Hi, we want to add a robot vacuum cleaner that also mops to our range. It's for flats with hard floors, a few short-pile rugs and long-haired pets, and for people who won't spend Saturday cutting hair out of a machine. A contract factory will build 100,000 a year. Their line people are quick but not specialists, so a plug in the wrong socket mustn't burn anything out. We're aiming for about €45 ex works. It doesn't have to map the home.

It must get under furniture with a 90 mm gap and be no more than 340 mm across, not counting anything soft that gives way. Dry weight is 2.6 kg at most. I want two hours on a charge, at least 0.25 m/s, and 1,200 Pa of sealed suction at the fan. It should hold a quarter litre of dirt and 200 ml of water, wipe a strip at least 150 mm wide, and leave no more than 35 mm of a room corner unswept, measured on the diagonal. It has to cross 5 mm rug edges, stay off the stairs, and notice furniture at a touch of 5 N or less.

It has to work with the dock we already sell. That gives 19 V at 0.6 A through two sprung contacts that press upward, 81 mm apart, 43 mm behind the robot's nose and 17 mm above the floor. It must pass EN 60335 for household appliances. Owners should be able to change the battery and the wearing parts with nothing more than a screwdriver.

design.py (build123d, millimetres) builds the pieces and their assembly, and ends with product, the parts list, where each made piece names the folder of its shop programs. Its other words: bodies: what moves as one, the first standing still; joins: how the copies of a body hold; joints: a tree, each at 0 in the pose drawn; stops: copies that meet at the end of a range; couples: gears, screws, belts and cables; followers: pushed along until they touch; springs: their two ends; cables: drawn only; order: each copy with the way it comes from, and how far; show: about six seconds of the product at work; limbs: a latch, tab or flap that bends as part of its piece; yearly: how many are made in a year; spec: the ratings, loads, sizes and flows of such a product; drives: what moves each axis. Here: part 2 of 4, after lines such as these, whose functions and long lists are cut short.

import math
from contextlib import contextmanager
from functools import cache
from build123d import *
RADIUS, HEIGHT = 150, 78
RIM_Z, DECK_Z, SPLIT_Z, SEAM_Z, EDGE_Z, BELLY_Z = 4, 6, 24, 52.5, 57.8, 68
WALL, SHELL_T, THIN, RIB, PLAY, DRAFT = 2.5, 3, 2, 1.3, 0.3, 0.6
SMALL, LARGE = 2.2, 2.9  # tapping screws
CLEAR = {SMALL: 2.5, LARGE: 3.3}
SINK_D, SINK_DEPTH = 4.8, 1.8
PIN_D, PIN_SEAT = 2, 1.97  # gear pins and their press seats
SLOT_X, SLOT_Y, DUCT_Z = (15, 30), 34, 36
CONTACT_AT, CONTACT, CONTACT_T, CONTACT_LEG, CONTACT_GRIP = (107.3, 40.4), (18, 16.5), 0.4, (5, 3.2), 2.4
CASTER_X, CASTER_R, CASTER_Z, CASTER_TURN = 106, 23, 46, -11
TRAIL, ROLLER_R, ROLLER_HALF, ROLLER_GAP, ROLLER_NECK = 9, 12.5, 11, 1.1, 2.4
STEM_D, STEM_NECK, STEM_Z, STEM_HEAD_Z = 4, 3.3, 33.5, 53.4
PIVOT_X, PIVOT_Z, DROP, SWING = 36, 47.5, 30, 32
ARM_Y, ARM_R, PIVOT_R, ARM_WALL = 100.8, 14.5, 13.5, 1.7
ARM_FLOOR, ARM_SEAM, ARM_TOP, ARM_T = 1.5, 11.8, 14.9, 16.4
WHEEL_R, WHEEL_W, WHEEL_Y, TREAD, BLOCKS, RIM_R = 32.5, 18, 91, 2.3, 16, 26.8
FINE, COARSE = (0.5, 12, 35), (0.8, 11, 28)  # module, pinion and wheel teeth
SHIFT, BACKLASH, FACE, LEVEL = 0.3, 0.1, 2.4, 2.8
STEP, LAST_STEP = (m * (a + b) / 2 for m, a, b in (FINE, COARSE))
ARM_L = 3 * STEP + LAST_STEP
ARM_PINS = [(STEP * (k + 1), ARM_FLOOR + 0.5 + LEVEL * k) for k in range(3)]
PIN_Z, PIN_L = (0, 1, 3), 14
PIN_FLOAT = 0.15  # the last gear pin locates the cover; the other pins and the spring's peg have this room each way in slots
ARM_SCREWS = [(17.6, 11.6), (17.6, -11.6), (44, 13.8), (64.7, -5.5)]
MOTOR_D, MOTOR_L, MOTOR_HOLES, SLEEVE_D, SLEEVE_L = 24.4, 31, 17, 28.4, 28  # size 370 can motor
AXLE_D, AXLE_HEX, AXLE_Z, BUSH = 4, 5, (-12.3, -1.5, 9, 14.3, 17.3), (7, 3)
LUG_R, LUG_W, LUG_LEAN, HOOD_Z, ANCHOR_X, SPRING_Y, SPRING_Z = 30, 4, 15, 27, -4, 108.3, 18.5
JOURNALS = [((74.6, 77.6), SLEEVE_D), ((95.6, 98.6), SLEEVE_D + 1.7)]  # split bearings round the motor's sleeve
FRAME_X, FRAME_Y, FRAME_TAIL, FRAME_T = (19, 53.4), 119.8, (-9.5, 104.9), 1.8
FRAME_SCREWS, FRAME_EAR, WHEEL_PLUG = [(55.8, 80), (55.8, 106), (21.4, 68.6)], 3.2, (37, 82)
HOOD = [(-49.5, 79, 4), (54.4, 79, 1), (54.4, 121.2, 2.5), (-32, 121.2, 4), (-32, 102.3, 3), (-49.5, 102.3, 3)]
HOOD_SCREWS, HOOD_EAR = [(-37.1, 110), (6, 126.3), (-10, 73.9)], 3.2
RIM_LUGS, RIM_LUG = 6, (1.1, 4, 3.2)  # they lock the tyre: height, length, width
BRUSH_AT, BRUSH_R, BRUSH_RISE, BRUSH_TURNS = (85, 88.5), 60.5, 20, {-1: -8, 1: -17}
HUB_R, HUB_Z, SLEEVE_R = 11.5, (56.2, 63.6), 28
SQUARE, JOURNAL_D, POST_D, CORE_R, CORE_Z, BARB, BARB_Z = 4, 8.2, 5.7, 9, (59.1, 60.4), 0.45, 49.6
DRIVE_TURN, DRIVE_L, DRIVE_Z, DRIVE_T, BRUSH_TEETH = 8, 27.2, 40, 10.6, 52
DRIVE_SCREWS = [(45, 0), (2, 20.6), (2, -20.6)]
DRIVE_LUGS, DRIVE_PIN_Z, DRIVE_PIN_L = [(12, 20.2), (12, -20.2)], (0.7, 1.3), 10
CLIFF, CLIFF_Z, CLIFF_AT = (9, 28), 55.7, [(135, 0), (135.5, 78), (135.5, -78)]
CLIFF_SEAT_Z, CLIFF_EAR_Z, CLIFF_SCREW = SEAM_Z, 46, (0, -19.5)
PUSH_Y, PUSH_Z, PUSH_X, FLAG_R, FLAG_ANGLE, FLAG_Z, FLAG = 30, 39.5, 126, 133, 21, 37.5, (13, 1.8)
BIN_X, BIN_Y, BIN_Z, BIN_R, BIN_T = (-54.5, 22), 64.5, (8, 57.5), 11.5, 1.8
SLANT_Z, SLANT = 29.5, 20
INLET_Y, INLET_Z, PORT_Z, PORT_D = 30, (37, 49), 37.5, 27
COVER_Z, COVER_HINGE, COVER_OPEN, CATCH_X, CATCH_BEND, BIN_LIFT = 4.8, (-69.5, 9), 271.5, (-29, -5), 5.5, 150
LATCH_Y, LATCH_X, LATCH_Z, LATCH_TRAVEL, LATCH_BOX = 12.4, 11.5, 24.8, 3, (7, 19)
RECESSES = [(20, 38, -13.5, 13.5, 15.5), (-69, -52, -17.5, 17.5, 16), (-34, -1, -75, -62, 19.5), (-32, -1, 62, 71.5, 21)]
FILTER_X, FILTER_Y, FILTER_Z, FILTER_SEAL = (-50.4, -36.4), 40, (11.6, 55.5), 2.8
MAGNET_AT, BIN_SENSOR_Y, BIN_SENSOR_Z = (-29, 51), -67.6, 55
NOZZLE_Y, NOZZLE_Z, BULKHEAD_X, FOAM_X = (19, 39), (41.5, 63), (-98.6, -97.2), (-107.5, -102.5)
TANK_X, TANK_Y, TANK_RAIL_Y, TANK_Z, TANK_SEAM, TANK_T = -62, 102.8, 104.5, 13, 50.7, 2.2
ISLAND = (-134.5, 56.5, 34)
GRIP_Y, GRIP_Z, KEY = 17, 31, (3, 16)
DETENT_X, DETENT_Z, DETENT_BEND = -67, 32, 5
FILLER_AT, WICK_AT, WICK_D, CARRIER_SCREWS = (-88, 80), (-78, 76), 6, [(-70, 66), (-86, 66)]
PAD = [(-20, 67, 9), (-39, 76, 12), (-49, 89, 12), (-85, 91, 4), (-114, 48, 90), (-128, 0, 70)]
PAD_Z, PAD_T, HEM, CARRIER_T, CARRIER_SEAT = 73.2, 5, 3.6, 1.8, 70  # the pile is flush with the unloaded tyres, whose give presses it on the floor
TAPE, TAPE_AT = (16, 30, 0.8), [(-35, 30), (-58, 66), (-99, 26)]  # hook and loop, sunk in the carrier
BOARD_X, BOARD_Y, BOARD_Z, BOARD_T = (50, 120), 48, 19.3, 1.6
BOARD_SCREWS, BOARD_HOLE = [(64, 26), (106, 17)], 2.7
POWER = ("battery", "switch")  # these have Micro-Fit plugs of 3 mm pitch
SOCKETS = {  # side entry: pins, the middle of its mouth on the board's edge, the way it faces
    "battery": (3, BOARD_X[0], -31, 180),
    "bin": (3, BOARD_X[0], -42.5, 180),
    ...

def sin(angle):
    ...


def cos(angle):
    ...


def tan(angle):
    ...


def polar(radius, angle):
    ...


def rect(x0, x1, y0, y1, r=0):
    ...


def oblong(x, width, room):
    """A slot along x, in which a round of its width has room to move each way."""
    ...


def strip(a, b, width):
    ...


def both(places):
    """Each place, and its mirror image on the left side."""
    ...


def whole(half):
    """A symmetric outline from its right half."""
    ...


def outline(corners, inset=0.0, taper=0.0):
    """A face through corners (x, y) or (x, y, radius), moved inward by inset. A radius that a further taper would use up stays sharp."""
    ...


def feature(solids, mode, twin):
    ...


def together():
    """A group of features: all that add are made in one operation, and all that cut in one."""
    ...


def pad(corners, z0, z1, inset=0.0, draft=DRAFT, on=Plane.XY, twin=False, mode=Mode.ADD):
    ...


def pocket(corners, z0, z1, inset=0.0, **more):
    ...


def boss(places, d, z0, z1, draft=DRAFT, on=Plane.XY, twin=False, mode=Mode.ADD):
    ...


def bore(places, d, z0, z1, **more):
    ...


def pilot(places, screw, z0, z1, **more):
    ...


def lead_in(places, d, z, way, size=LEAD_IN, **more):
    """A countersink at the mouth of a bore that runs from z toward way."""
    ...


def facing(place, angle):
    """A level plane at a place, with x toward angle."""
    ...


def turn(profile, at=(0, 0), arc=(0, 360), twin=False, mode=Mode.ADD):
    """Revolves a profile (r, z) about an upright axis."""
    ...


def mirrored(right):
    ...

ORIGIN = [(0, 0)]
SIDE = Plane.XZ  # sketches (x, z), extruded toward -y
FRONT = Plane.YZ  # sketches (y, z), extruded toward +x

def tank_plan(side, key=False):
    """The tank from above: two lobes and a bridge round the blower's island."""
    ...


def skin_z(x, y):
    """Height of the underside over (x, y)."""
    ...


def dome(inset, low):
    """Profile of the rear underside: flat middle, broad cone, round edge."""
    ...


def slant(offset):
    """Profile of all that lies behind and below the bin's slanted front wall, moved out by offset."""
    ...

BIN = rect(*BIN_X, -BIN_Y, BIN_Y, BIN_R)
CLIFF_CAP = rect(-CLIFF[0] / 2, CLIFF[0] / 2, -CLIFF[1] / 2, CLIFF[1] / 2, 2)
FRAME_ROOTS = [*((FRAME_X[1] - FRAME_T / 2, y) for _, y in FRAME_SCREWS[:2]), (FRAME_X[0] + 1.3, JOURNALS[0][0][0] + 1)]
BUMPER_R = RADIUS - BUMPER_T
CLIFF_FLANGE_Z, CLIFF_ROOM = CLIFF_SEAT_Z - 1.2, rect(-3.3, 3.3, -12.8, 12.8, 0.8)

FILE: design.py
def make_cliff_window():
    """Put in from inside and clamped by its sensor, whose opaque blade comes through the slot between the two panes."""
    with BuildPart() as window:
        pad(CLIFF_CAP, CLIFF_FLANGE_Z, CLIFF_Z)
        pad(rect(-2.4, 2.4, -15.8, 15.8, 0.5), CLIFF_FLANGE_Z, CLIFF_SEAT_Z)
        with together():
            pocket(CLIFF_ROOM, CLIFF_FLANGE_Z, CLIFF_Z - 1.2)
            pocket(rect(-3.2, 3.2, -0.7, 0.7), CLIFF_Z - 1.2, CLIFF_Z, draft=0)
    return window.part


CONTACT_DROP, RELIEF = CONTACT_GRIP + CONTACT_LEG[1] - 0.2, (1, 1.2)


def make_charging_pad(folded=True):
    """Two legs go through the chassis and are folded over behind it; the lead is soldered to one."""
    half, (leg, tab), t = CONTACT[1] / 2, CONTACT_LEG, CONTACT_T
    low = -CONTACT_GRIP - t if folded else -CONTACT_DROP
    with BuildPart() as contact:
        with BuildSketch():
            RectangleRounded(CONTACT[0], CONTACT[1], 1)
            with Locations((0, half), (0, -half)):
                Rectangle(leg + 2 * RELIEF[0], 2 * RELIEF[1], mode=Mode.SUBTRACT)
        extrude(amount=t)
        with BuildSketch(FRONT):
            add(outline([(-half, low, 2 * t * folded), (half, low, 2 * t * folded), (half, t, 2 * t), (-half, t, 2 * t)]))
            add(outline([(t - half, -CONTACT_GRIP - 9 * (not folded), t), (half - t, -CONTACT_GRIP - 9 * (not folded), t), (half - t, 0, t), (t - half, 0, t)]), mode=Mode.SUBTRACT)
            with Locations((0, -5.5)):
                Rectangle(2 * (half - tab - 0.15), 9, mode=Mode.SUBTRACT)
        extrude(amount=leg / 2, both=True)
    return contact.part


def tank_form(side, z0, z1, inset, key=False):
    """The tank's plan inside the body's round wall, narrowing from z0 to z1."""
    with BuildPart() as form:
        pad(tank_plan(side, key), z0, z1, inset)
        if z1 < z0:
            boss(ORIGIN, 2 * (RADIUS - inset), z0 + 1, z1 - 1, mode=Mode.INTERSECT)
        else:
            turn(dome(inset, z0 - 1), mode=Mode.INTERSECT)
    return form.part


PLUG_R, PLUG_TAB, SCOOP = 8.5, 17, 4.5
FILLER_SEAT, FILLER_SCOOP = (rect(FILLER_AT[0] - 29, FILLER_AT[0] + x, FILLER_AT[1] - y, FILLER_AT[1] + y, r) for x, y, r in ((9.2, 9.2, 9), (-10, 8.2, 8)))


def make_tank_top():
    with BuildPart() as room:
        add(tank_form(TANK_RAIL_Y, TANK_SEAM + 1, TANK_Z + TANK_T, TANK_T))
        pocket(rect(-160, -120, -GRIP_Y, GRIP_Y, 1), TANK_Z, GRIP_Z + TANK_T, -TANK_T)
        pocket(FILLER_SEAT, TANK_Z, TANK_Z + 2 + TANK_T, -1.8)
        pocket(FILLER_SCOOP, TANK_Z, TANK_Z + SCOOP + TANK_T, -1.8)
    with BuildPart() as top:
        add(tank_form(TANK_RAIL_Y, TANK_SEAM, TANK_Z, 0))
        add(room.part, mode=Mode.SUBTRACT)
        with together():
            # detents: a steep flank that holds, a flat one that leads in
            pad([(DETENT_X - 0.2, TANK_RAIL_Y - 0.4), (DETENT_X + 1.5, TANK_RAIL_Y + 1.1, 0.3), (DETENT_X + 4.2, TANK_RAIL_Y - 0.4)], TANK_SEAM, TANK_SEAM - 6, twin=True)
            pocket(rect(-160, -120, -GRIP_Y, GRIP_Y, 1), TANK_Z, GRIP_Z)
            pocket(FILLER_SEAT, TANK_Z, TANK_Z + 2)
            pocket(FILLER_SCOOP, TANK_Z, TANK_Z + SCOOP)
            bore([FILLER_AT], 11, TANK_Z + 2, TANK_Z + 5)
            for z in (17, 27, 37, 47):  # level marks
                r = RADIUS - (TANK_SEAM + 1 - z) * tan(DRAFT)
                turn([(r - 0.15, z), (r + 1, z - 1), (r + 1, z + 1)], arc=(218, 221.5), mode=Mode.SUBTRACT)
    return top.part


def make_tank_base():
    with BuildPart() as room:
        add(tank_form(TANK_Y, TANK_SEAM - 1, BELLY_Z, TANK_T, key=True))
        with together():
            bore(CARRIER_SCREWS, 5, 61.5, BELLY_Z, draft=-DRAFT, twin=True)
            bore([WICK_AT], WICK_D + 3.4, 60, BELLY_Z, draft=-DRAFT, twin=True)
    with BuildPart() as base:
        pad(tank_plan(TANK_RAIL_Y), TANK_SEAM, SEAM_Z - PLAY)  # flange, which slides on the chassis' edge
        for x, run, y in ((TANK_X, 5, (TANK_Y - 2, TANK_RAIL_Y + 1)), (ISLAND[0], KEY[0], (-KEY[1], KEY[1]))):  # its lead-ins
            pocket([(x + 0.1, TANK_SEAM + 0.95), (x + 0.1, SEAM_Z), (x - run, SEAM_Z)], -y[0], -y[1], draft=0, on=SIDE, twin=y[0] > 0)
        pad(tank_plan(TANK_Y, key=True), TANK_SEAM, BELLY_Z + 1)
        turn(dome(0, TANK_SEAM - 1), mode=Mode.INTERSECT)
        add(room.part, mode=Mode.SUBTRACT)
        with together():
            for r in (140, 143, 146):  # grip ribs
                z = skin_z(-r, 0)
                turn([(r - 0.7, z - 0.5), (r + 0.7, z - 0.8), (r + 0.4, z + 0.3), (r - 0.4, z + 0.5)], arc=(169, 191))
            pad(rect(-86, -66, TANK_Y - 2, TANK_RAIL_Y - TANK_T - 0.2), TANK_SEAM + 0.5, TANK_SEAM - 1.5, twin=True)  # tongues that locate the top
            pilot(both(CARRIER_SCREWS), SMALL, BELLY_Z, 62.6)
            bore([WICK_AT], WICK_D - 0.4, BELLY_Z, 59, twin=True)
    return base.part


def make_filler_plug():
    """With a pinhole that lets air in, and a tab over the tank's finger scoop to peel it out by."""
    with BuildPart() as plug:
        turn([(0.65, 0), (PLUG_R, 0), (PLUG_R, 1.8), (5.7, 1.8), (5.7, 4.1), (5.95, 4.6), (5, 6.3), (3.9, 6.3), (3.9, 1.8), (0.65, 1.8)])
        pad(rect(-PLUG_TAB, -4, -5, 5, 4), 0, 1.8, draft=0)
    return plug.part


WICK_L, WICK_PRESS = 12, 0.6


def make_wick():
    with BuildPart() as wick:
        Cylinder(WICK_D / 2, WICK_L, align=(Align.CENTER, Align.CENTER, Align.MIN))
    return wick.part


CARRIER_BACK, TAPE_Z = PAD_Z - CARRIER_T, PAD_Z - 2 * TAPE[2]
TAPE_SEATS = [rect(x - TAPE[0] / 2, x + TAPE[0] / 2, y - TAPE[1] / 2, y + TAPE[1] / 2, 0.5) for x, y in TAPE_AT]
WATER_WAY = [(WICK_AT[0], WICK_AT[1] - 2), (WICK_AT[0], -WICK_AT[1] + 2)]


def make_pad_carrier():
    """Backs the whole cloth. The tapes are sunk in it, a groove spreads the water between the wicks, and ribs bear on tank and chassis."""
    with BuildPart() as carrier:
        pad(whole(PAD), CARRIER_BACK, PAD_Z, HEM + 0.2)
        with together():
            boss(CARRIER_SCREWS, 7.6, CARRIER_BACK + 0.5, BELLY_Z, twin=True)
            for seat in TAPE_SEATS:
                pad(seat, CARRIER_BACK + 0.5, TAPE_Z - 1.6, -1.8, twin=True)
            for y, x in ((12, -108), (50, -106), (79.5, -72)):
                pad(rect(x, -52 if y > 70 else -27, y - 0.6, y + 0.6), CARRIER_BACK + 0.5, BELLY_Z + PLAY, twin=True)
        with together():
            for seat in TAPE_SEATS:
                pocket(seat, PAD_Z, TAPE_Z, -0.2, twin=True)
            pocket(strip(*WATER_WAY, 2), PAD_Z, PAD_Z - 0.5, draft=20)
            bore(CARRIER_SCREWS, SINK_D, PAD_Z, CARRIER_SEAT, twin=True)
            bore(CARRIER_SCREWS, CLEAR[SMALL], CARRIER_SEAT, BELLY_Z, draft=0, twin=True)
            bore([WICK_AT], WICK_D + 1, PAD_Z, BELLY_Z, twin=True)
    return carrier.part


def make_mop_pad():
    with BuildPart() as mop:
        with BuildSketch():
            add(outline(whole(PAD), HEM - 0.3))
        extrude(amount=PAD_T)
    return mop.part


def make_pad_binding():
    with BuildPart() as binding:
        pad(whole(PAD), -0.5, 3.9, draft=0)
        fillet(binding.faces().filter_by(Axis.Z).edges(), 1.8)
        pocket(whole(PAD), -1, 5, HEM, draft=0)
    return binding.part


def rim_lugs(mode):
    """Lugs round the middle of the rim, which keep the tyre from creeping round and from walking off."""
    height, length, width = RIM_LUG
    with together():
        for k in range(RIM_LUGS):
            for side in (1, -1):
                pad(rect(RIM_R - 1.3, RIM_R + height, -length / 2, length / 2), 0, side * width / 2, on=facing(ORIGIN[0], 360 * k / RIM_LUGS), mode=mode)


def make_tyre():
    root = WHEEL_R - TREAD
    with BuildPart() as tyre:
        Cylinder(root, WHEEL_W)
        for side in (1, -1):
            with BuildSketch():
                with PolarLocations(0, BLOCKS, start_angle=(side > 0) * 180 / BLOCKS):
                    Polygon((root - 1, -3.7), (WHEEL_R + 1, -2.6), (WHEEL_R + 1, 2.6), (root - 1, 3.7), align=None)
                Circle(WHEEL_R, mode=Mode.INTERSECT)
            extrude(amount=side * WHEEL_W / 2)
        Cylinder(RIM_R - 0.65, WHEEL_W, mode=Mode.SUBTRACT)  # stretched on
        rim_lugs(Mode.SUBTRACT)
    return tyre.part


def make_wheel_hub():
    """A smooth disc toward the middle of the robot; rim, boss and ribs behind it."""
    face, edge, inside = -WHEEL_W / 2 + 0.3, WHEEL_W / 2 - 0.1, RIM_R - 1.9
    with BuildPart() as hub:
        turn([(0, face + 0.5), (5, face + 0.5), (5.4, face), (24, face), (24.6, face + 0.6), (RIM_R - 0.05, face + 0.6), (RIM_R + 0.05, 0), (RIM_R - 0.05, edge), (inside + 0.15, edge), (inside - 0.15, face + 2.3), (4, face + 2.3), (3.8, 7.9), (0, 7.9)])
        with BuildSketch(Plane.XY.offset(face + 2)):
            with PolarLocations((inside + 4) / 2, 6):
                Rectangle(inside - 2, 1.4)
        extrude(amount=12, taper=DRAFT)
        rim_lugs(Mode.ADD)
        bore(ORIGIN, 3.54, 7.9, -2.7, draft=0)
        lead_in(ORIGIN, 3.54, 7.9, -1, 0.3)
        bore(ORIGIN, 3.2, -2.7, face + 2.3, draft=2)
    return hub.part


SWIVEL_R, SWIVEL_Z, ROLLER_Z = CASTER_R - 1.3, CASTER_Z + 0.6, HEIGHT - ROLLER_R


def swivel_section(inset):
    r = SWIVEL_R - inset
    return [(0, SWIVEL_Z - inset), (r, SWIVEL_Z - inset), (r - 0.1, 56 - inset, 3 - inset), (11, 59.5 - inset, 20), (0, 60 - inset)]


def fork_slot(y0, y1):
    """The keyhole in a cheek that the roller's pin snaps into, with a slit that lets the prongs give."""
    mouth = ROLLER_NECK / 2 - 0.3
    half = [(0.5, -4.5), (0.5, 0), (mouth, 0), (mouth, 1.3), (mouth + 1, 4), (mouth + 1, 8)]
    with BuildPart() as slot:
        pad([(-TRAIL + x, ROLLER_Z + z) for x, z in (*half, *((-x, z) for x, z in reversed(half)))], -y0, -y1, draft=0, on=SIDE)
        boss([(-TRAIL, ROLLER_Z)], ROLLER_NECK + 0.04, -y0, -y1, draft=0, on=SIDE)
    return slot.part

def make_caster_swivel():
    """About its stem; the roller trails toward -x."""
    axle, fork = ROLLER_Z, fork_slot(-ROLLER_HALF - 4, ROLLER_HALF + 4)
    with BuildPart() as inside:
        with Locations((-TRAIL, 0, axle)):
            Sphere(ROLLER_R + ROLLER_GAP + 1.7, rotation=(90, 0, 0))
        boss(ORIGIN, 8.8, CASTER_Z + 0.2, 60, draft=-DRAFT)
    with BuildPart() as room:
        turn(swivel_section(1.8))
        add(inside.part, mode=Mode.SUBTRACT)
    with BuildPart() as swivel:
        pad(rect(-20, 20, ROLLER_HALF + 0.3, ROLLER_HALF + 3.4), 53, 75, twin=True)
        pad([(-TRAIL - 6.5, 53), (-TRAIL + 20, 53), (-TRAIL - 3.4, axle + 7.5, 3.5)], -20, 20, draft=0, on=SIDE, mode=Mode.INTERSECT)
        turn(swivel_section(0))
        boss(ORIGIN, 8.8, CASTER_Z + 0.2, 50, draft=-DRAFT)
        add(room.part, mode=Mode.SUBTRACT)
        with BuildPart(mode=Mode.SUBTRACT):
            with Locations((-TRAIL, 0, axle)):
                Sphere(ROLLER_R + ROLLER_GAP, rotation=(90, 0, 0))
            pad(rect(-30, 30, -ROLLER_HALF - 0.15, ROLLER_HALF + 0.15), 45, 90, 10 * tan(DRAFT), draft=-DRAFT, mode=Mode.INTERSECT)
        bore(ORIGIN, STEM_D + 0.15, CASTER_Z, STEM_HEAD_Z, draft=0)
        bore(ORIGIN, 6.1, 62, STEM_HEAD_Z - 0.1)
        add(fork, mode=Mode.SUBTRACT)
    return swivel.part


def make_roller_half():
    """Two are welded together at their rims."""
    with BuildPart() as half:
        Sphere(ROLLER_R)
        pocket(rect(-15, 15, -15, 15), 0, -15, draft=0)
        with BuildPart(mode=Mode.SUBTRACT):
            Sphere(ROLLER_R - 1.8)
            bore(ORIGIN, 6.2, 0, 12, draft=-DRAFT)
            pocket(rect(-15, 15, -15, 15), ROLLER_HALF - 1.8, 15, draft=0)
        pocket(rect(-15, 15, -15, 15), ROLLER_HALF, 15, draft=0)
        bore(ORIGIN, 3.4, 0, 12)
    return half.part


STEM_L, STEM_GROOVE = STEM_HEAD_Z - STEM_Z + 2, (STEM_HEAD_Z - STEM_Z - 1.5, STEM_HEAD_Z - STEM_Z - 0.05)
STEM = [(0, -1.3), (2.5, -1.3), (2.8, -1), (2.8, 0), (STEM_D / 2, 0), (STEM_D / 2, STEM_L - 1), (STEM_D / 2 - 0.5, STEM_L), (0, STEM_L)]


def make_caster_stem():
    """The swivel turns under its head. Its groove snaps into the chassis, so that the caster pulls out by hand."""
    with BuildPart() as stem:
        turn(STEM)
        turn(rect(STEM_NECK / 2, STEM_D, *STEM_GROOVE), mode=Mode.SUBTRACT)
    return stem.part


ROLLER_PIN_END = [(1.5, ROLLER_HALF + 0.1), (ROLLER_NECK / 2, ROLLER_HALF + 0.3), (ROLLER_NECK / 2, ROLLER_HALF + 3.1), (ROLLER_NECK / 2 - 0.2, ROLLER_HALF + 3.3), (0, ROLLER_HALF + 3.3)]
ROLLER_PIN = [*((r, -z) for r, z in reversed(ROLLER_PIN_END)), *ROLLER_PIN_END]


def make_roller_pin():
    """Its necks snap into the swivel's cheeks, and its shoulders keep it between them."""
    with BuildPart() as pin:
        turn(ROLLER_PIN)
    return pin.part


BRUSH_ARMS = [Plane((*polar(8, a), 60.3), x_dir=(-sin(a), cos(a), 0), z_dir=(*polar(cos(BRUSH_RISE), a), sin(BRUSH_RISE))) for a in (0, 120, 240)]
SLEEVE_END, TUFT_END = ((r - 8) / cos(BRUSH_RISE) for r in (SLEEVE_R, BRUSH_R))
TUFT_ROOT = rect(-1.7, 1.7, -0.8, 0.8, 0.7)


CORE_HOLLOW = [(JOURNAL_D / 2 - 0.3, HUB_Z[0]), (CORE_R - 1.2, HUB_Z[0]), (CORE_R - 1.3, CORE_Z[0]), (JOURNAL_D / 2 - 0.2, CORE_Z[0])]
BARB_W, PRONG_Z = 2.6, BARB_Z - 2.2


@cache
def make_brush_core():
    """The brush's rigid heart: a cup that the soft hub is moulded over, and a split square with two barbs that click into the shaft."""
    half = SQUARE / 2
    with BuildPart() as core:
        turn([(0, HUB_Z[0]), (CORE_R, HUB_Z[0]), (CORE_R - 0.05, CORE_Z[1], 1), (0, CORE_Z[1])])
        turn(CORE_HOLLOW, mode=Mode.SUBTRACT)
        with together():
            pad(rect(-half, half, -half, half), HUB_Z[0], BARB_Z, -0.02)
            for s in (1, -1):
                barb = [(half - 1.15, BARB_Z + 0.1), (half - 0.1, BARB_Z + 0.1), (half + BARB, BARB_Z - 0.45), (half + BARB, BARB_Z - 0.8), (half - 0.3, PRONG_Z), (half - 1.15, PRONG_Z)]
                pad([(s * x, z) for x, z in barb], -BARB_W / 2, BARB_W / 2, draft=0, on=SIDE)
        with together():
            pocket(rect(1.1 - half, half - 1.1, -3, 3), PRONG_Z, HUB_Z[0] - 0.6)
            bore(ORIGIN, 4.6, CORE_Z[1], HUB_Z[0] + 1.4)
            bore([(0, 5.8)], 2.2, CORE_Z[1], CORE_Z[0], twin=True)
    return core.part


def make_brush_hub():
    core = make_brush_core()
    with BuildPart() as hub:
        turn([(0, HUB_Z[0]), (HUB_R, HUB_Z[0]), (HUB_R - 0.1, 61, 2), (6, HUB_Z[1], 14), (0, HUB_Z[1])])
        with together():
            for plane in BRUSH_ARMS:
                sections = [plane.offset(s) * outline(rect(-w, w, -h, h, 1.2)) for s, w, h in ((-1, 4.6, 2), (SLEEVE_END, 2.9, 1.7))]
                feature(loft(sections, mode=Mode.PRIVATE).solids(), Mode.ADD, False)
                pocket(TUFT_ROOT, SLEEVE_END - 12, SLEEVE_END + 1, draft=0, on=plane)
        add(core, mode=Mode.SUBTRACT)
        turn(CORE_HOLLOW, mode=Mode.SUBTRACT)
    return hub.part


def make_tuft():
    """Bristles that fan out from their root, along z."""
    with BuildPart() as tuft:
        pad(TUFT_ROOT, SLEEVE_END - 12, SLEEVE_END + 1.5, draft=0)
        with together():
            for k in range(-3, 4):
                ends = (SLEEVE_END + 1, 0.36, 0.15, 0.6), (TUFT_END - abs(k) / 3, 1.4, 0.5, 1.2)
                sections = [Pos(k * step, 0, s) * outline(rect(-w, w, -h, h)) for s, step, w, h in ends]
                feature(loft(sections, mode=Mode.PRIVATE).solids(), Mode.ADD, False)
    return tuft.part


# Gear trains
def teeth(module, count, shift):
    """Outline of an involute gear with a tooth on +x."""
    pitch = module * count / 2
    base, tip, root = pitch * cos(20), pitch + module * (1 + shift), pitch - module * (1.25 - shift)
    roll = lambda r: math.tan(a := math.acos(min(base / r, 1))) - a
    half = lambda r: math.degrees((module * (math.pi / 2 + 2 * shift * tan(20)) - BACKLASH / 2) / (2 * pitch) + roll(pitch) - roll(r))
    start, edges = max(base, root), []
    for k in range(count):
        middle = 360 * k / count
        for way in (-1, 1):
            edges.append(Edge.make_three_point_arc(*(polar(r, middle + way * half(r)) for r in (start, (start + tip) / 2, tip))))
            edges += [Edge.make_line(*(polar(r, middle + way * half(start)) for r in (root, start)))] if start > root else []
        edges.append(Edge.make_line(polar(tip, middle - half(tip)), polar(tip, middle + half(tip))))
        edges.append(Edge.make_line(polar(root, middle + half(start)), polar(root, middle + 360 / count - half(start))))
    face = Face(Wire(edges))
    return face if face.normal_at().Z > 0 else -face


def meshed(centres, counts):
    """Angles at which a train's gears mesh, from the motor's pinion on; counts: pinion and wheel of each stage."""
    angles = [0]
    for (a, b), (pinion, wheel) in zip(zip(centres, centres[1:]), counts):
        way = math.degrees(math.atan2(b[1] - a[1], b[0] - a[0]))
        angles.append(way + 180 + 180 / wheel - (angles[-1] - way) * pinion / wheel)
    return angles


PINION_Z, PINION_STOP, SHAFT_D, SHAFT_FLAT = (ARM_FLOOR + 0.2, ARM_FLOOR + 3.1), ARM_FLOOR + 3.7, 2, 1.5
OUTPUT_Z = ARM_FLOOR + 0.5 + 3 * LEVEL
STACK, BUSH_STOP = FACE + 3, ARM_FLOOR + 1


def flatted(play):
    """Section of a motor's shaft at its flat."""
    with BuildSketch(mode=Mode.PRIVATE) as section:
        Circle((SHAFT_D + play) / 2)
        with Locations((SHAFT_FLAT - (SHAFT_D - play) / 2, 0)):
            Rectangle(SHAFT_D, 2 * SHAFT_D, align=(Align.MIN, Align.CENTER), mode=Mode.SUBTRACT)
    return section.sketch


def make_motor_pinion():
    """Pressed on the shaft, whose flat drives it; a post in the cover keeps it from walking off."""
    hole = flatted(-0.06)
    with BuildPart() as pinion:
        with BuildSketch():
            add(teeth(FINE[0], FINE[1], SHIFT))
            add(hole, mode=Mode.SUBTRACT)
        extrude(amount=PINION_Z[1] - PINION_Z[0])
    return pinion.part


def make_cluster_gear(pinion=FINE, length=STACK):
    with BuildPart() as gear:
        with BuildSketch():
            add(teeth(FINE[0], FINE[2], -SHIFT))
        extrude(amount=FACE)
        with BuildSketch(Plane.XY.offset(FACE)):
            add(teeth(pinion[0], pinion[1], SHIFT))
        extrude(amount=length - FACE)
        bore(ORIGIN, PIN_D + 0.1, 0, length, draft=0)
    return gear.part


def make_final_cluster_gear():
    return make_cluster_gear(COARSE, ARM_TOP - 0.25 - ARM_PINS[2][1])


def make_axle_gear():
    top = ARM_TOP - 0.5
    with BuildPart() as gear:
        with BuildSketch(Plane.XY.offset(OUTPUT_Z)):
            add(teeth(COARSE[0], COARSE[2], -SHIFT))
        extrude(amount=top - OUTPUT_Z)
        boss(ORIGIN, 8.4, OUTPUT_Z, BUSH_STOP + 0.2)
        turn([(4.2, top), (8, top), (7.8, top - 1.6), (4.4, top - 1.6)], mode=Mode.SUBTRACT)
        bore(ORIGIN, AXLE_D + 0.1, 0, top, draft=0)
        with BuildSketch(Plane.XY.offset(AXLE_Z[2])):
            RegularPolygon(AXLE_HEX / 2 + 0.03, 6, major_radius=False)
        extrude(amount=top - AXLE_Z[2], mode=Mode.SUBTRACT)
    return gear.part


AXLE_R = AXLE_D / 2 - 0.02
AXLE_TIP = [(0, AXLE_Z[0]), (1.5, AXLE_Z[0]), (1.8, AXLE_Z[0] + 0.5), (1.8, AXLE_Z[1] - 0.4), (AXLE_R, AXLE_Z[1])]


def make_axle():
    """Knurled where the wheel is pressed on; a hexagon drives it."""
    collar, thrust, end = AXLE_Z[2:]
    with BuildPart() as axle:
        turn([*AXLE_TIP, (AXLE_R, end - 0.3), (AXLE_R - 0.3, end), (0, end)])
        with BuildSketch(Plane.XY.offset(collar)):
            RegularPolygon(AXLE_HEX / 2, 6, major_radius=False)
        extrude(amount=thrust - collar)
    return axle.part


BUSH_R = (AXLE_D / 2 + 0.01, BUSH[0] / 2 + 0.03)


def make_bush():
    with BuildPart() as bush:
        Cylinder(BUSH_R[1], BUSH[1], align=(Align.CENTER, Align.CENTER, Align.MIN))
        Hole(BUSH_R[0])
    return bush.part


# The gear arm is drawn from its pivot along x, with z outward from the wheel.
ARM = [(-PIVOT_R, -PIVOT_R, PIVOT_R - 0.4), (ARM_L + ARM_R, -ARM_R - 0.2, ARM_R - 0.2), (ARM_L + ARM_R, ARM_R + 0.2, ARM_R - 0.2), (-PIVOT_R, PIVOT_R, PIVOT_R - 0.4)]
AXLE_AT = [(ARM_L, 0)]
MOTOR_SCREWS = [(0, MOTOR_HOLES / 2), (0, -MOTOR_HOLES / 2)]
LUG_AXES = facing(ORIGIN[0], -LUG_LEAN)
FINGER = rect(-LUG_W / 2, LUG_W / 2, -LUG_R - LUG_W / 2, -PIVOT_R + 1.2, LUG_W / 2 - 0.05)
STOP_TAB = [polar(r, 180 - DROP + math.degrees(t / r)) for r, t in ((12.5, -1), (15.1, -1), (15.1, 1), (12.5, 1))]


def make_right_gear_case():
    with BuildPart() as case:
        pad(ARM, 0, ARM_SEAM)
        pocket(ARM, ARM_FLOOR, ARM_SEAM, ARM_WALL, draft=-DRAFT)
        with together():
            boss(ARM_SCREWS, 5, 0, ARM_SEAM)
            for x, z in ARM_PINS:
                boss([(x, 0)], 4.2, ARM_FLOOR - 0.5, z - 0.2)
            boss(AXLE_AT, 2 * (RIM_R - 2.5), 0, -1.5, draft=5)  # hair guard
            boss(AXLE_AT, 10, ARM_FLOOR - 0.5, BUSH_STOP)  # shoulder for the bush
            # spring lug, drop stop and the motor's sleeve
            pad(rect(-LUG_W / 2, LUG_W / 2, -LUG_R + 4.3, -PIVOT_R + 1.2), 0, ARM_SEAM, draft=0.5, on=LUG_AXES)
            pad(FINGER, 0, 3.2, draft=0.5, on=LUG_AXES)
            boss([(0, -LUG_R)], 3.2, ARM_FLOOR, ARM_SEAM, on=LUG_AXES)
            boss([(0, -LUG_R)], 1.9, ARM_SEAM, ARM_SEAM + 2.3, on=LUG_AXES)
            pad(STOP_TAB, 0, ARM_SEAM)
            r = SLEEVE_D / 2
            turn([(0, 1), (r + 0.8, 1), (r + 0.8, 0), (r + 0.45, -21.5), (r - 0.08, -21.5), (r - 0.19, -SLEEVE_L), (MOTOR_D / 2 + 0.55, -SLEEVE_L), (MOTOR_D / 2 + 0.1, 0), (0, 0)])
        with together():
            bore(ORIGIN, 6.4, 0, ARM_FLOOR, draft=0)
            bore(MOTOR_SCREWS, 2.3, 0, ARM_FLOOR, draft=0)
            bore(AXLE_AT, BUSH[0], -1.5, ARM_FLOOR, draft=0)
            bore(AXLE_AT, AXLE_D + 1, ARM_FLOOR, BUSH_STOP, draft=0)
            lead_in(AXLE_AT, BUSH[0], -1.5, 1)
            for (x, top), z in zip(ARM_PINS, PIN_Z):
                bore([(x, 0)], PIN_SEAT, z, ARM_SEAM, draft=0)
                lead_in([(x, 0)], PIN_SEAT, top - 0.2, -1, 0.3)
            pilot(ARM_SCREWS, SMALL, ARM_SEAM, ARM_FLOOR)
    return case.part


def make_left_gear_case():
    return mirrored(make_right_gear_case())


def make_right_gear_cover():
    proud = ARM_T + 2.2
    with BuildPart() as room:
        pad(ARM, ARM_SEAM, ARM_TOP, ARM_WALL - 0.1, draft=1)
        bore(ARM_SCREWS, 4.9, ARM_SEAM, ARM_TOP, draft=-1)
    with BuildPart() as cover:
        pad(ARM, ARM_SEAM, ARM_T, 0.12, draft=1)
        fillet(cover.edges().group_by(Axis.Z)[-1], 0.8)
        boss(ARM_SCREWS, 4.8, ARM_SEAM, ARM_T, draft=1)
        add(room.part, mode=Mode.SUBTRACT)
        with together():
            for x, z in ARM_PINS[:2]:
                pad(oblong(x, 4.2, PIN_FLOAT), ARM_TOP + 0.5, z + STACK + 0.2)
            boss(ORIGIN, 3, ARM_TOP + 0.5, PINION_STOP)
            boss(AXLE_AT, 10.5, ARM_T - 0.5, proud, draft=12)
            boss([(ARM_PINS[2][0], 0)], 5.6, ARM_T - 0.5, proud - 0.5, draft=12)
            # thrust disc, and the finger that bears the spring's peg and works the drop switch
            boss(ORIGIN, 8, ARM_T - 0.5, ARM_T + 0.3)
            pad([(x, y - PIN_FLOAT, r) for x, y, r in FINGER], ARM_SEAM, ARM_SEAM + 2.5, on=LUG_AXES)
        with together():
            bore(AXLE_AT, BUSH[0], ARM_TOP - 1, ARM_TOP - 0.3 + BUSH[1], draft=0)
            for (x, level), z in zip(ARM_PINS[:2], PIN_Z):
                mouth = level + STACK + 0.2
                pocket(oblong(x, PIN_D + 0.02, PIN_FLOAT), z + PIN_L + 0.2, 0, draft=-DRAFT)
                pocket(oblong(x, PIN_D + 0.1, PIN_FLOAT), mouth, mouth + 0.4, -0.3, draft=45)
            bore([(ARM_PINS[2][0], 0)], PIN_D + 0.02, PIN_Z[2] + PIN_L + 0.2, 0, draft=-DRAFT)
            lead_in([(ARM_PINS[2][0], 0)], PIN_D + 0.1, ARM_TOP, 1, 0.3)
            lead_in(AXLE_AT, BUSH[0], ARM_TOP, 1)
            pocket(oblong(LUG_R, 2, PIN_FLOAT), ARM_SEAM, ARM_SEAM + 2.5, draft=0, on=facing(ORIGIN[0], -90 - LUG_LEAN))
            bore(ARM_SCREWS, CLEAR[SMALL], ARM_T, ARM_SEAM)
    return cover.part


def make_left_gear_cover():
    return mirrored(make_right_gear_cover())


def lug_x(angle, z, offset):
    """Where a face of the spring lug lies at height z, with the lug leaning back by angle from the upright."""
    return PIVOT_X - (PIVOT_Z - z) * tan(angle) + offset / cos(angle)


RIDE = (PIVOT_X - ARM_L * cos(DROP - SWING), PIVOT_Z + ARM_L * sin(DROP - SWING))
LUG_AT = (PIVOT_X - LUG_R * sin(DROP - LUG_LEAN), PIVOT_Z - LUG_R * cos(DROP - LUG_LEAN))
LUG_SLOT = rect(LUG_AT[0] - LUG_W / 2 - 0.5, lug_x(DROP - LUG_LEAN - SWING, HOOD_Z, LUG_W / 2) + 1, ARM_Y - PLAY, 115.8)
DROP_SWITCH, DROP_SCREW, DROP_EAR_Z = rect(LUG_AT[0] - 11, LUG_AT[0] - 4.5, 112.2, 118), (LUG_AT[0] - 15.5, 115.1), HOOD_Z - 5.5
HOOK_W = 3
HOOK_WINDOW = rect(ANCHOR_X - 4, ANCHOR_X - 1.4, SPRING_Y - HOOK_W / 2 - 0.6, SPRING_Y + HOOK_W / 2 + 0.6)
FRAME = [(FRAME_X[0], JOURNALS[0][0][0]), (FRAME_X[1], JOURNALS[0][0][0]), (FRAME_X[1], FRAME_Y, 2), (FRAME_TAIL[0], FRAME_Y), FRAME_TAIL, (FRAME_X[0], FRAME_TAIL[1])]
CLIP_Y, CLIP_GAP, CLIP_H = (WHEEL_PLUG[1] + 1, WHEEL_PLUG[1] + 7), 7.05, 4.9
CLIP_WINDOWS = [rect(WHEEL_PLUG[0] + s * (CLIP_GAP - 1.5), WHEEL_PLUG[0] + s * (CLIP_GAP + 0.05), CLIP_Y[0] - 0.3, CLIP_Y[1] + 0.3) for s in (1, -1)]
FRAME_WINDOWS = [(HOOK_WINDOW, SPRING_Z - 1.2), *((window, HOOD_Z - CLIP_H) for window in CLIP_WINDOWS)]


def make_right_pivot_frame():
    """Screwed to the wheel plate: upper halves of the arm's bearings, drop stop, the spring's hook, and seats for drop switch and plug."""
    roof, wall, outer = HOOD_Z + THIN, FRAME_X[1] - FRAME_T, ARM_Y + ARM_T + 0.5
    (inner_web, _), (outer_web, _) = JOURNALS
    with BuildPart() as frame:
        pad(FRAME, PIVOT_Z, HOOD_Z)
        with together():
            pocket(rect(FRAME_X[0] + 1.7, wall, inner_web[1], outer_web[0]), PIVOT_Z, roof)
            pocket(rect(FRAME_TAIL[0] - 1, wall, outer_web[1], outer), PIVOT_Z, roof)
            pocket(rect(FRAME_TAIL[0] - 1, FRAME_X[0] + 3.5, outer - 1, FRAME_Y + 1), PIVOT_Z, roof + 3)
        with together():
            for y in (102.3, 109):  # drop stop
                pad(rect(PIVOT_X + PIVOT_R + 0.4, wall + 0.5, y, y + 2), PIVOT_Z - 1, HOOD_Z + 1, draft=-DRAFT)
            boss(FRAME_SCREWS, 5.3, PIVOT_Z, PIVOT_Z - FRAME_EAR)
            for place, root, width in zip(FRAME_SCREWS, FRAME_ROOTS, (5, 5, 2.4)):
                pad(strip(place, root, width), PIVOT_Z, PIVOT_Z - FRAME_EAR)
            pad(DROP_SWITCH, HOOD_Z + 1, HOOD_Z - 2.7, -1.25)
            boss([DROP_SCREW], 4.8, HOOD_Z + 1, DROP_EAR_Z)
            pad(rect(FRAME_TAIL[0] + 1, DROP_SWITCH[0][0], DROP_SCREW[1] - 0.7, DROP_SCREW[1] + 0.7), HOOD_Z + 1, HOOD_Z - 2.7)
            pad(rect(WHEEL_PLUG[0] - 5, WHEEL_PLUG[0] + 5, WHEEL_PLUG[1] + 7.8, WHEEL_PLUG[1] + 9), HOOD_Z + 1, HOOD_Z - 1.2)  # stop of the plug
        with BuildPart():  # the spring's hook and the plug's clips; windows in the roof undercut them
            hook = [(-3.6, HOOD_Z + 1), (9, HOOD_Z + 1), (1.9, SPRING_Z + 3.6), (1.7, SPRING_Z - 3), (-3.45, SPRING_Z - 3)]
            clip = [(-0.6, -1), (-0.5, CLIP_H + 0.4), (0.4, CLIP_H + 1.7), (1.1, CLIP_H + 1.7), (1.3, -1)]
            with together():
                pad(rect(-20, 12, SPRING_Y - HOOK_W / 2, SPRING_Y + HOOK_W / 2), HOOD_Z + 1, 10)
                pad(rect(20, 55, *CLIP_Y), HOOD_Z + 1, 10)
            profiles = [[(ANCHOR_X + x, z) for x, z in hook], *([(WHEEL_PLUG[0] + s * (CLIP_GAP + x), HOOD_Z - z) for x, z in clip] for s in (1, -1))]
            with BuildSketch(SIDE):
                add([outline(profile) for profile in profiles])
            extrude(amount=FRAME_Y, both=True, mode=Mode.INTERSECT)
        with together():
            for y, d in JOURNALS:
                bore([(PIVOT_X, PIVOT_Z)], d, 1 - y[0], -1 - y[1], draft=0, on=SIDE)
            pocket(LUG_SLOT, HOOD_Z - 0.01, roof + 0.5, draft=-DRAFT)
            pocket(DROP_SWITCH, HOOD_Z - 3, HOOD_Z, -0.1)
            pilot([DROP_SCREW], SMALL, DROP_EAR_Z, HOOD_Z + 0.6)
            for window, z in FRAME_WINDOWS:
                pocket(window, roof + 0.5, z)
            bore(FRAME_SCREWS, CLEAR[SMALL], PIVOT_Z, PIVOT_Z - FRAME_EAR, draft=0)
            bore(FRAME_SCREWS, 3.75, PIVOT_Z, PIVOT_Z - 1.1, draft=8)
    return frame.part


def make_left_pivot_frame():
    return mirrored(make_right_pivot_frame())


def hood_form(inset):
    with BuildPart() as form:
        pad(rect(RIDE[0] - 40, RIDE[0] + 40, HOOD[0][1], HOOD[-1][1]), PIVOT_Z, 5, inset - THIN - 0.05)
        boss([RIDE], 2 * (WHEEL_R + 3.8 - inset), -70, -110, draft=0, on=SIDE, mode=Mode.INTERSECT)
        pocket(rect(-80, 80, 60, 120), HOOD_Z + inset + 0.5, 60, draft=0)
        pad(HOOD, PIVOT_Z + (inset > 0), HOOD_Z + inset, inset - THIN - 0.05)
    return form.part


HOOD_END, BUMP_Z = 30, RIDE[1] - ARM_R - 0.1
HOOD_MOUTH = [(FRAME_X[0] - 0.9, 60), (70, 60), (70, 130), (HOOD_END, 130), (HOOD_END, FRAME_Y + 0.7), (FRAME_TAIL[0] - 0.9, FRAME_Y + 0.7), (FRAME_TAIL[0] - 0.9, FRAME_TAIL[1] - 0.7), (FRAME_X[0] - 0.9, FRAME_TAIL[1] - 0.7)]


def make_right_wheel_hood():
    """Covers the wheel. The arm lands on a beam straight over the axle, and the hood's crown bears on the deck under a tread."""
    outer, inner = hood_form(0), hood_form(THIN)
    with BuildPart() as hood:
        add(outer)
        boss(HOOD_SCREWS, 8, PIVOT_Z, PIVOT_Z - HOOD_EAR)
        with BuildPart():  # gusset over the beam
            pad(rect(RIDE[0] - 0.9, RIDE[0] + 0.9, HOOD[-1][1], HOOD[2][1] + 1), HOOD_Z + 1, HOOD_Z - 12)
            pad([(HOOD[-1][1] + 1, HOOD_Z + 1), (HOOD[-1][1] + 1, HOOD_Z - 12), (HOOD[2][1] + 1, HOOD_Z + 1)], RIDE[0] - 1, RIDE[0] + 1, draft=0, on=FRONT, mode=Mode.INTERSECT)
        add(inner, mode=Mode.SUBTRACT)
        pad(rect(RIDE[0] - 1.3, RIDE[0] + 1.3, HOOD[-1][1] + 0.1, HOOD[2][1] + 1), HOOD_Z + 1, BUMP_Z)
        with together():
            pocket(HOOD_MOUTH, HOOD_Z - 5, PIVOT_Z + 1)
            bore(HOOD_SCREWS, CLEAR[LARGE], PIVOT_Z, PIVOT_Z - HOOD_EAR, draft=0)
    return hood.part


def make_left_wheel_hood():
    return mirrored(make_right_wheel_hood())


def third(a, b, ra, rb, hand):
    """The point at ra from a and rb from b, on one hand of the line between them."""
    d = math.dist(a, b)
    way = math.degrees(math.atan2(b[1] - a[1], b[0] - a[0]) + hand * math.acos((ra**2 + d**2 - rb**2) / (2 * ra * d)))
    return a[0] + ra * cos(way), a[1] + ra * sin(way)


# Brush gearbox
DRIVE = whole([(-15.6, 17.3, 15.3), (21, 17.3, 20), (41.3, 12, 9)])
DRIVE_MOTOR = (DRIVE_L, 0)
DRIVE_SECOND = polar(FINE[0] * (FINE[1] + BRUSH_TEETH) / 2, 20)
DRIVE_FIRST = third(DRIVE_MOTOR, DRIVE_SECOND, STEP, STEP, 1)
DRIVE_PINS = [(DRIVE_FIRST, ARM_PINS[0][1]), (DRIVE_SECOND, ARM_PINS[1][1])]
DRIVE_MOTOR_TURN = 120
DRIVE_MOTOR_SCREWS = [(DRIVE_L + x, y) for x, y in (polar(MOTOR_HOLES / 2, DRIVE_MOTOR_TURN + a) for a in (0, 180))]


def make_brush_case():
    with BuildPart() as case:
        pad(DRIVE, 0, DRIVE_T)
        boss(DRIVE_SCREWS + DRIVE_LUGS, 8.5, 0, THIN)
        pocket(DRIVE, ARM_FLOOR, DRIVE_T, 1.55, draft=-DRAFT)
        with together():
            for place, z in DRIVE_PINS:
                boss([place], 4.2, 1, z - 0.2)
            boss(ORIGIN, POST_D + 0.1, 1, 6)
            bore(ORIGIN, POST_D - 2.6, 0, 4.6)
            bore([DRIVE_MOTOR], 6.4, 0, ARM_FLOOR, draft=0)
            bore(DRIVE_MOTOR_SCREWS, 2.3, 0, ARM_FLOOR, draft=0)
            for (place, top), z in zip(DRIVE_PINS, DRIVE_PIN_Z):
                bore([place], PIN_SEAT, z, DRIVE_T, draft=0)
                lead_in([place], PIN_SEAT, top - 0.2, -1, 0.3)
            bore(DRIVE_LUGS, CLEAR[SMALL], 0, THIN, draft=0)
            bore(DRIVE_SCREWS, CLEAR[LARGE], 0, THIN, draft=0)
    return case.part


def make_brush_cover():
    top = DRIVE_T + 1.5
    with BuildPart() as cover:
        pad(DRIVE, DRIVE_T, top, 0.1)
        with together():
            boss(ORIGIN, JOURNAL_D + 2.9, top - 0.5, 15.3)
            boss([DRIVE_MOTOR], 3, DRIVE_T + 0.5, PINION_STOP)
            boss(DRIVE_LUGS, 7.5, DRIVE_T, top)
            boss(DRIVE_LUGS, 5, DRIVE_T, THIN)
            for place, z in DRIVE_PINS:
                boss([place], 4.2, DRIVE_T + 0.5, z + STACK + 0.15)
            bore(ORIGIN, JOURNAL_D + 0.2, DRIVE_T, 16, draft=0)
            lead_in(ORIGIN, JOURNAL_D + 0.2, DRIVE_T, 1)
            for (place, level), z in zip(DRIVE_PINS, DRIVE_PIN_Z):
                bore([place], PIN_SEAT, 0, z + DRIVE_PIN_L + 0.1, draft=0)
                lead_in([place], PIN_SEAT, level + STACK + 0.15, 1, 0.3)
            pilot(DRIVE_LUGS, SMALL, THIN, DRIVE_T - 0.5)
    return cover.part


def make_brush_shaft():
    """Output gear and journal, with a square socket; the brush's barbs catch behind its end."""
    z, end = ARM_PINS[2][1], HUB_Z[0] - DRIVE_Z
    socket = rect(-SQUARE / 2, SQUARE / 2, -SQUARE / 2, SQUARE / 2)
    with BuildPart() as shaft:
        with BuildSketch(Plane.XY.offset(z)):
            add(teeth(FINE[0], BRUSH_TEETH, -SHIFT))
        extrude(amount=FACE)
        with together():
            boss(ORIGIN, POST_D + 3, z, ARM_FLOOR + 0.15)
            boss(ORIGIN, JOURNAL_D + 2.4, z, DRIVE_T - 0.15)
            boss(ORIGIN, JOURNAL_D, DRIVE_T - 1, end, draft=0)
            bore(ORIGIN, POST_D + 0.15, BARB_Z - DRIVE_Z, 0, draft=-DRAFT)
            pocket(socket, z, end, -0.04, draft=0)
            pocket(socket, end, end - 0.6, -0.5, draft=45)
        chamfer(shaft.faces().sort_by(Axis.Z)[-1].outer_wire().edges(), 0.3)
    return shaft.part


# Dust bin
def bin_form(inset):
    with BuildPart() as form:
        pad(BIN, BIN_Z[0] - (inset > 0), BIN_Z[1] - inset, inset)
        pad(slant(-inset), -70, 70, draft=0, on=SIDE, mode=Mode.INTERSECT)
    return form.part


def slant_x(z, offset=0.0):
    return BIN_X[1] + offset / cos(SLANT) - (z - SLANT_Z) * tan(SLANT)


def slant_plane(z, offset):
    """On the slanted wall at height z: x across the robot, y down the wall, z out of the bin."""
    return Plane((slant_x(z, offset), 0, z), x_dir=(0, 1, 0), z_dir=(cos(SLANT), 0, sin(SLANT)))


BIN_LUGS, COVER_LUGS = (-31, -7), (-26.7, -10.3)
CATCH_Z, CATCH_T, RIVET_HOLE, MAGNET_HOLE, MAGNET_SEAT_Y = 17, 1.1, 2.1, 6.1, 2.5 - BIN_Y


def make_bin():
    outer, inner = bin_form(0), bin_form(BIN_T)
    hinge_y, hinge_z = COVER_HINGE
    with BuildPart() as box:
        add(outer)
        with together():
            for x in BIN_LUGS:
                pad([(-BIN_Y + 1, BIN_Z[0]), (-BIN_Y + 1, 13.4), (hinge_y - 2.9, hinge_z + 2.2, 2.6), (hinge_y - 2.9, hinge_z - 2.9, 2.6), (hinge_y + 2.4, hinge_z - 2.9, 2), (hinge_y + 3.4, BIN_Z[0])], x, x + 4, draft=0, on=FRONT)
            pad([(BIN_Y - 1, BIN_Z[0]), (BIN_Y + 0.2, BIN_Z[0]), (BIN_Y + 1, 11), (BIN_Y + 0.95, CATCH_Z), (BIN_Y - 1, CATCH_Z)], CATCH_X[0] + 5, CATCH_X[1] - 5, draft=0, on=FRONT)
        add(inner, mode=Mode.SUBTRACT)
        with together():  # guides of the filter, inlet and outlet
            x0, x1, y = BIN_X[0] + 1.2, FILTER_X[1], FILTER_Y
            pad([(x0, y - 0.5), (FILTER_X[0] - 0.4, y - 0.5), (FILTER_X[0] - 0.4, y + 0.4), (x1 + 0.37, y + 0.4), (x1 + 0.37, y - 4), (x1 + 1.6, y - 4), (x1 + 1.6, y + 1.7), (x0, y + 1.7)], 14, BIN_Z[1] - 1, draft=-0.55, twin=True)
            pad(rect(MAGNET_AT[0] - 4.5, MAGNET_AT[0] + 4.5, 1 - BIN_Y, 3.7 - BIN_Y), MAGNET_AT[1] - 4.5, BIN_Z[1] - 1, draft=-DRAFT)
            bore([MAGNET_AT], MAGNET_HOLE, -MAGNET_SEAT_Y, BIN_Y + 1, draft=-DRAFT, on=SIDE)  # the magnet lies outside the dirt
            pocket(rect(15, 30, -LATCH_Y - PLAY, LATCH_Y + PLAY), LATCH_Z + 0.2, BIN_Z[0] - 1, draft=-DRAFT)
            pocket(rect(-INLET_Y, INLET_Y, *INLET_Z, 2), 30, 9, on=FRONT)
            bore([(0, PORT_Z)], PORT_D, -60, -50, on=FRONT)
            bore([COVER_HINGE], RIVET_HOLE, -35, 0, draft=0, on=FRONT)
    return box.part


def notched(inset, x, y):
    """The bin's rim, stepping back round the latch."""
    (x0, x1), r = BIN_X, BIN_R - inset
    return whole([(x, y, 0.5), (x1 - inset, y, 0.5), (x1 - inset, BIN_Y - inset, r), (x0 + inset, BIN_Y - inset, r)])


COVER = notched(0, LATCH_X - LATCH_TRAVEL - 0.1, LATCH_Y + 0.6)
SKIRT = notched(BIN_T + 0.4, LATCH_BOX[0] - 0.4, LATCH_BOX[1] + 0.4)
COVER_T = 1.9
CATCH_WINDOW = rect(CATCH_X[0] + 4, CATCH_X[1] - 4, BIN_Y - 0.1, BIN_Y + 1.3)


def make_bin_cover():
    under, (hinge_y, hinge_z) = COVER_Z + COVER_T, COVER_HINGE
    with BuildPart() as cover:
        pad(COVER, under, COVER_Z, draft=2)
        with together():
            pad(SKIRT, under - 0.5, 11)
            pocket(SKIRT, under, 11, 1.4, draft=-DRAFT)
        with together():
            for x in COVER_LUGS:
                pad([(-BIN_Y + 1, COVER_Z), (-BIN_Y + 1, under), (hinge_y + 2.9, under), (hinge_y + 2.8, hinge_z + 2.8, 2.6), (hinge_y - 2.8, hinge_z + 2.8, 2.6), (hinge_y - 2.9, under), (hinge_y - 2.8, COVER_Z, 1.5)], x, x + 3, draft=0, on=FRONT)
            pad(rect(COVER_LUGS[0] + 1, COVER_LUGS[1] + 2, hinge_y + 1, 1 - BIN_Y), under, COVER_Z)
            pad(rect(COVER_LUGS[0] + 2, COVER_LUGS[1] + 1, hinge_y - 4.2, hinge_y - 2.4, 0.5), under, hinge_z + 1.5)  # bar behind the hinge's pin
            # catch: a tab whose hook goes under the bin's barb
            pad(rect(*CATCH_X, BIN_Y - 1, BIN_Y + 1.4 + CATCH_T), under, COVER_Z)
            pad(rect(*CATCH_X, BIN_Y + 1.3, BIN_Y + 1.4 + CATCH_T), under, CATCH_Z + 2.5, draft=0.5)
            pad([(BIN_Y + 1.6, CATCH_Z + 0.1), (BIN_Y + 0.35, CATCH_Z + 0.1), (BIN_Y + 0.4, CATCH_Z + 0.8), (BIN_Y + 1.6, CATCH_Z + 2.4)], CATCH_X[0] + 5, CATCH_X[1] - 5, draft=0, on=FRONT)
            pocket(CATCH_WINDOW, COVER_Z, under, draft=0)
            bore([COVER_HINGE], 2.2, -35, 0, draft=0, on=FRONT)
    return cover.part


def make_cover_gasket():
    """Closed-cell foam, which the bin's rim squeezes by a third."""
    with BuildPart() as gasket:
        with BuildSketch():
            add(outline(COVER, 0.1))
            add(outline(SKIRT), mode=Mode.SUBTRACT)
        extrude(amount=2)
    return gasket.part


LATCH_SPRING_Z = 16

def make_latch_box():
    """Welded behind the notch in the bin's front wall."""
    (x, y), low = LATCH_BOX, LATCH_Z + 0.2
    with BuildPart() as box:
        pad(rect(-y, y, BIN_Z[0], low + 1.7), BIN_X[1], x, on=FRONT)
        add(bin_form(BIN_T), mode=Mode.INTERSECT)
        with together():
            pocket(rect(-y + 1.7, y - 1.7, BIN_Z[0] + 1.6, low + 0.1), BIN_X[1], LATCH_X - LATCH_TRAVEL, on=FRONT)
            pocket(rect(-LATCH_Y - 0.45, LATCH_Y + 0.45, 0, 12), BIN_X[1], LATCH_X - LATCH_TRAVEL, on=FRONT)
        boss([(0, LATCH_SPRING_Z)], 3.4, x + 1, x + 4.5, draft=3, on=FRONT)
    return box.part


LATCH_PARTING = 18
WING_X = BIN_X[1] - BIN_T - (LATCH_Z - BIN_Z[0]) * tan(DRAFT) - 0.02


def make_bin_latch():
    face, hook = BIN_X[1], RECESSES[0][4] + THIN + 0.2
    body = rect(-LATCH_Y, LATCH_Y, COVER_Z + 0.5, LATCH_Z, 0.8)
    with BuildPart() as latch:
        with together():
            pad(body, LATCH_PARTING, LATCH_X, on=FRONT)
            pad(body, LATCH_PARTING, face, on=FRONT)
            pad(rect(-17, 17, BIN_Z[0] + 1.9, LATCH_Z, 0.5), LATCH_PARTING, WING_X, on=FRONT)
            for z in (BIN_Z[0] + 1.9, LATCH_Z - 1.6):  # runners that guide it top and bottom
                pad(rect(LATCH_Y - 1, 17, z, z + 1.6, 0.5), LATCH_PARTING, LATCH_X, on=FRONT, twin=True)
            pad([(LATCH_PARTING - 1.5, COVER_Z + 0.7), (LATCH_PARTING, COVER_Z - 0.2, 0.5), (LATCH_PARTING + 1.5, COVER_Z + 0.7)], -LATCH_Y + 1, LATCH_Y - 1, draft=0, on=SIDE)
            pad([(face - 0.5, hook), (face + 2.5, hook + 0.05), (face + 2.5, hook + 0.35), (face, LATCH_Z - 0.1), (face - 0.5, LATCH_Z - 0.1)], -9, 9, draft=0, on=SIDE)
            pocket(body, LATCH_X, face - THIN, 1.7, on=FRONT)
        boss([(0, LATCH_SPRING_Z)], 3.4, face - 1, face - 5, draft=3, on=FRONT)
    return latch.part


# Filter and seals
FILTER = rect(-FILTER_Y, FILTER_Y, *FILTER_Z, 2)
GRID_X, TAB_Z = FILTER_X[1] - 1.5, 7.6


def make_filter_frame():
    """Screen and sponge lie loose in it, to be washed; the pleated element, with its seal, is pushed in behind them and pulls out by hand."""
    with BuildPart() as frame:
        pad(FILTER, *FILTER_X, on=FRONT)
        with together():  # pull tab: a ledge for the fingertip, on three webs
            pad(rect(-13, 13, TAB_Z, TAB_Z + 2), FILTER_X[0], FILTER_X[1] + 8, on=FRONT)
            for y in (-11, 0, 11):
                pad(rect(y - 0.8, y + 0.8, TAB_Z + 1, FILTER_Z[0] + 1), *FILTER_X, on=FRONT)
        pocket(FILTER, FILTER_X[0], GRID_X, 2, on=FRONT)
        with together():
            for k in range(4):
                y = -FILTER_Y + 5 + k * 18
                pocket(rect(y, y + 16, FILTER_Z[0] + 4.5, FILTER_Z[1] - 4.5, 1.5), GRID_X, FILTER_X[1], on=FRONT)
    return frame.part


def sheet_piece(thickness, corners, hole=None):
    """A die-cut piece about its own middle."""
    with BuildPart() as piece:
        with BuildSketch():
            add(outline(corners))
            if hole:
                add(outline(hole), mode=Mode.SUBTRACT)
        extrude(amount=thickness)
    return piece.part


def centred(width, height, r=1):
    return rect(-width / 2, width / 2, -height / 2, height / 2, r)


FILTER_SIZE = (2 * FILTER_Y, FILTER_Z[1] - FILTER_Z[0])
FILTER_INSIDE = centred(FILTER_SIZE[0] - 4.3, FILTER_SIZE[1] - 4.3, 0.5)
DUCT_MOUTH, DUCT_MOUTH_Z = (2 * SLOT_Y - 2, 18), 44.5
EXHAUST = (2 * ISLAND[1] - 6.5, BELLY_Z - WALL - DECK_Z - SHELL_T + 0.5)


def make_screen():
    return sheet_piece(0.5, FILTER_INSIDE)


def make_sponge():
    return sheet_piece(4, FILTER_INSIDE)


def make_filter_seal():
    return sheet_piece(FILTER_SEAL, centred(FILTER_SIZE[0] - 2, FILTER_SIZE[1], 2), centred(FILTER_SIZE[0] - 9, FILTER_SIZE[1] - 7))


def make_duct_gasket():
    return sheet_piece(2, centred(DUCT_MOUTH[0] + 7, DUCT_MOUTH[1] + 7, 2), centred(*DUCT_MOUTH))


def make_inlet_flap():
    return sheet_piece(0.5, centred(2 * INLET_Y + 4, 18))


def make_exhaust_foam():
    return sheet_piece(FOAM_X[1] - FOAM_X[0], centred(*EXHAUST))


def make_battery_pad():
    return sheet_piece(1.5, centred(30, 56, 3))


def make_blower_seal():
    with BuildPart() as seal:
        turn([(14.65, 0), (17.4, 0), (17.4, 6.6), (16.5, 8.1), (14.2, 8.1), (13.5, 6.6), (13.5, 4.7), (14.65, 4.7)])
    return seal.part


def make_main_board():
    with BuildPart() as board:
        with BuildSketch():
            add(outline(rect(*BOARD_X, -BOARD_Y, BOARD_Y, 2)))
            with Locations(*both(BOARD_SCREWS)):
                Circle(BOARD_HOLE / 2, mode=Mode.SUBTRACT)
            with Locations(*((SOCKETS[use][1] + 4.6, -SOCKETS[use][2]) for use in POWER)):  # pegs of the Micro-Fit headers
                Circle(1.5, mode=Mode.SUBTRACT)
        extrude(amount=BOARD_T)
    return board.part


# Springs as wire, outside diameter, active coils, free and fitted length
WHEEL_SPRING = (0.6, 6.5, 22, 25, LUG_AT[0] - ANCHOR_X + 4.4)  # 0.29 N/mm: 5 N at the wheel at ride height, so that the arm rests on its stop
BUMPER_SPRING = (0.5, 5.8, 12, 20, math.sqrt(BUMPER_R**2 - (PUSH_Y + 3.5) ** 2) - 0.8 - PUSH_X)
LATCH_SPRING = (0.45, 4.8, 8, 15, BIN_X[1] - THIN - LATCH_X + LATCH_TRAVEL)


def coil(wire, outer, coils, free, fitted):
    with BuildPart() as spring:
        Cylinder(outer / 2, fitted, align=(Align.CENTER, Align.CENTER, Align.MIN))
        Hole(outer / 2 - wire)
    return spring.part


def make_wheel_spring():
    return coil(*WHEEL_SPRING)


def make_bumper_spring():
    return coil(*BUMPER_SPRING)


def make_latch_spring():
    return coil(*LATCH_SPRING)


# Bought parts
def make_screw(d, length, head, height, point=0.8):
    """Pan head with a cross recess."""
    with BuildPart() as screw:
        turn([(0, -length), (d * (0.1 if point > 0.5 else 0.38), -length), (d / 2, point * d - length), (d / 2, 0), (head / 2, 0), (head / 2, 0.55 * height), (head / 3, height), (0, height)])
        with together():
            for a, b in ((0.3, 0.07), (0.07, 0.3)):
                pocket(rect(-a * head, a * head, -b * head, b * head), height, 0.45 * height, draft=0)
    return screw.part


def make_rivet(d, grip):
    with BuildPart() as rivet:
        r, h = 0.875 * d, 0.6 * d
        turn([(0, h), (r / 2, 0.85 * h), (r, 0), (d / 2, 0), (d / 2, -grip), (r, -grip), (r / 2, -grip - 0.85 * h), (0, -grip - h)])
    return rivet.part


def make_pin(d, length):
    with BuildPart() as pin:
        Cylinder(d / 2, length, align=(Align.CENTER, Align.CENTER, Align.MIN))
        chamfer(pin.edges().filter_by(GeomType.CIRCLE), d / 10)
    return pin.part


def make_motor(length):
    with BuildPart() as motor:
        r = MOTOR_D / 2
        turn([(1.02, 1.4), (3.1, 1.4), (3.1, 0), (r, 0, 0.8), (r, -length, 0.5), (1.02, -length)])
        with together():
            pad(rect(-1, 1, 8.3, 8.7), -length, -length - 1, draft=0, twin=True)  # terminals
            bore(MOTOR_SCREWS, 2, 0, -3.5, draft=0)
    return motor.part


def make_rotor(tail):
    tip = Pos(0, 0, ARM_FLOOR) * flatted(0)
    with BuildPart() as rotor:
        boss(ORIGIN, SHAFT_D, ARM_FLOOR, -tail, draft=0)
        extrude(tip, PINION_Z[1] + 0.2 - ARM_FLOOR)
        chamfer(rotor.edges().group_by(Axis.Z)[-1], 0.2)
    return rotor.part
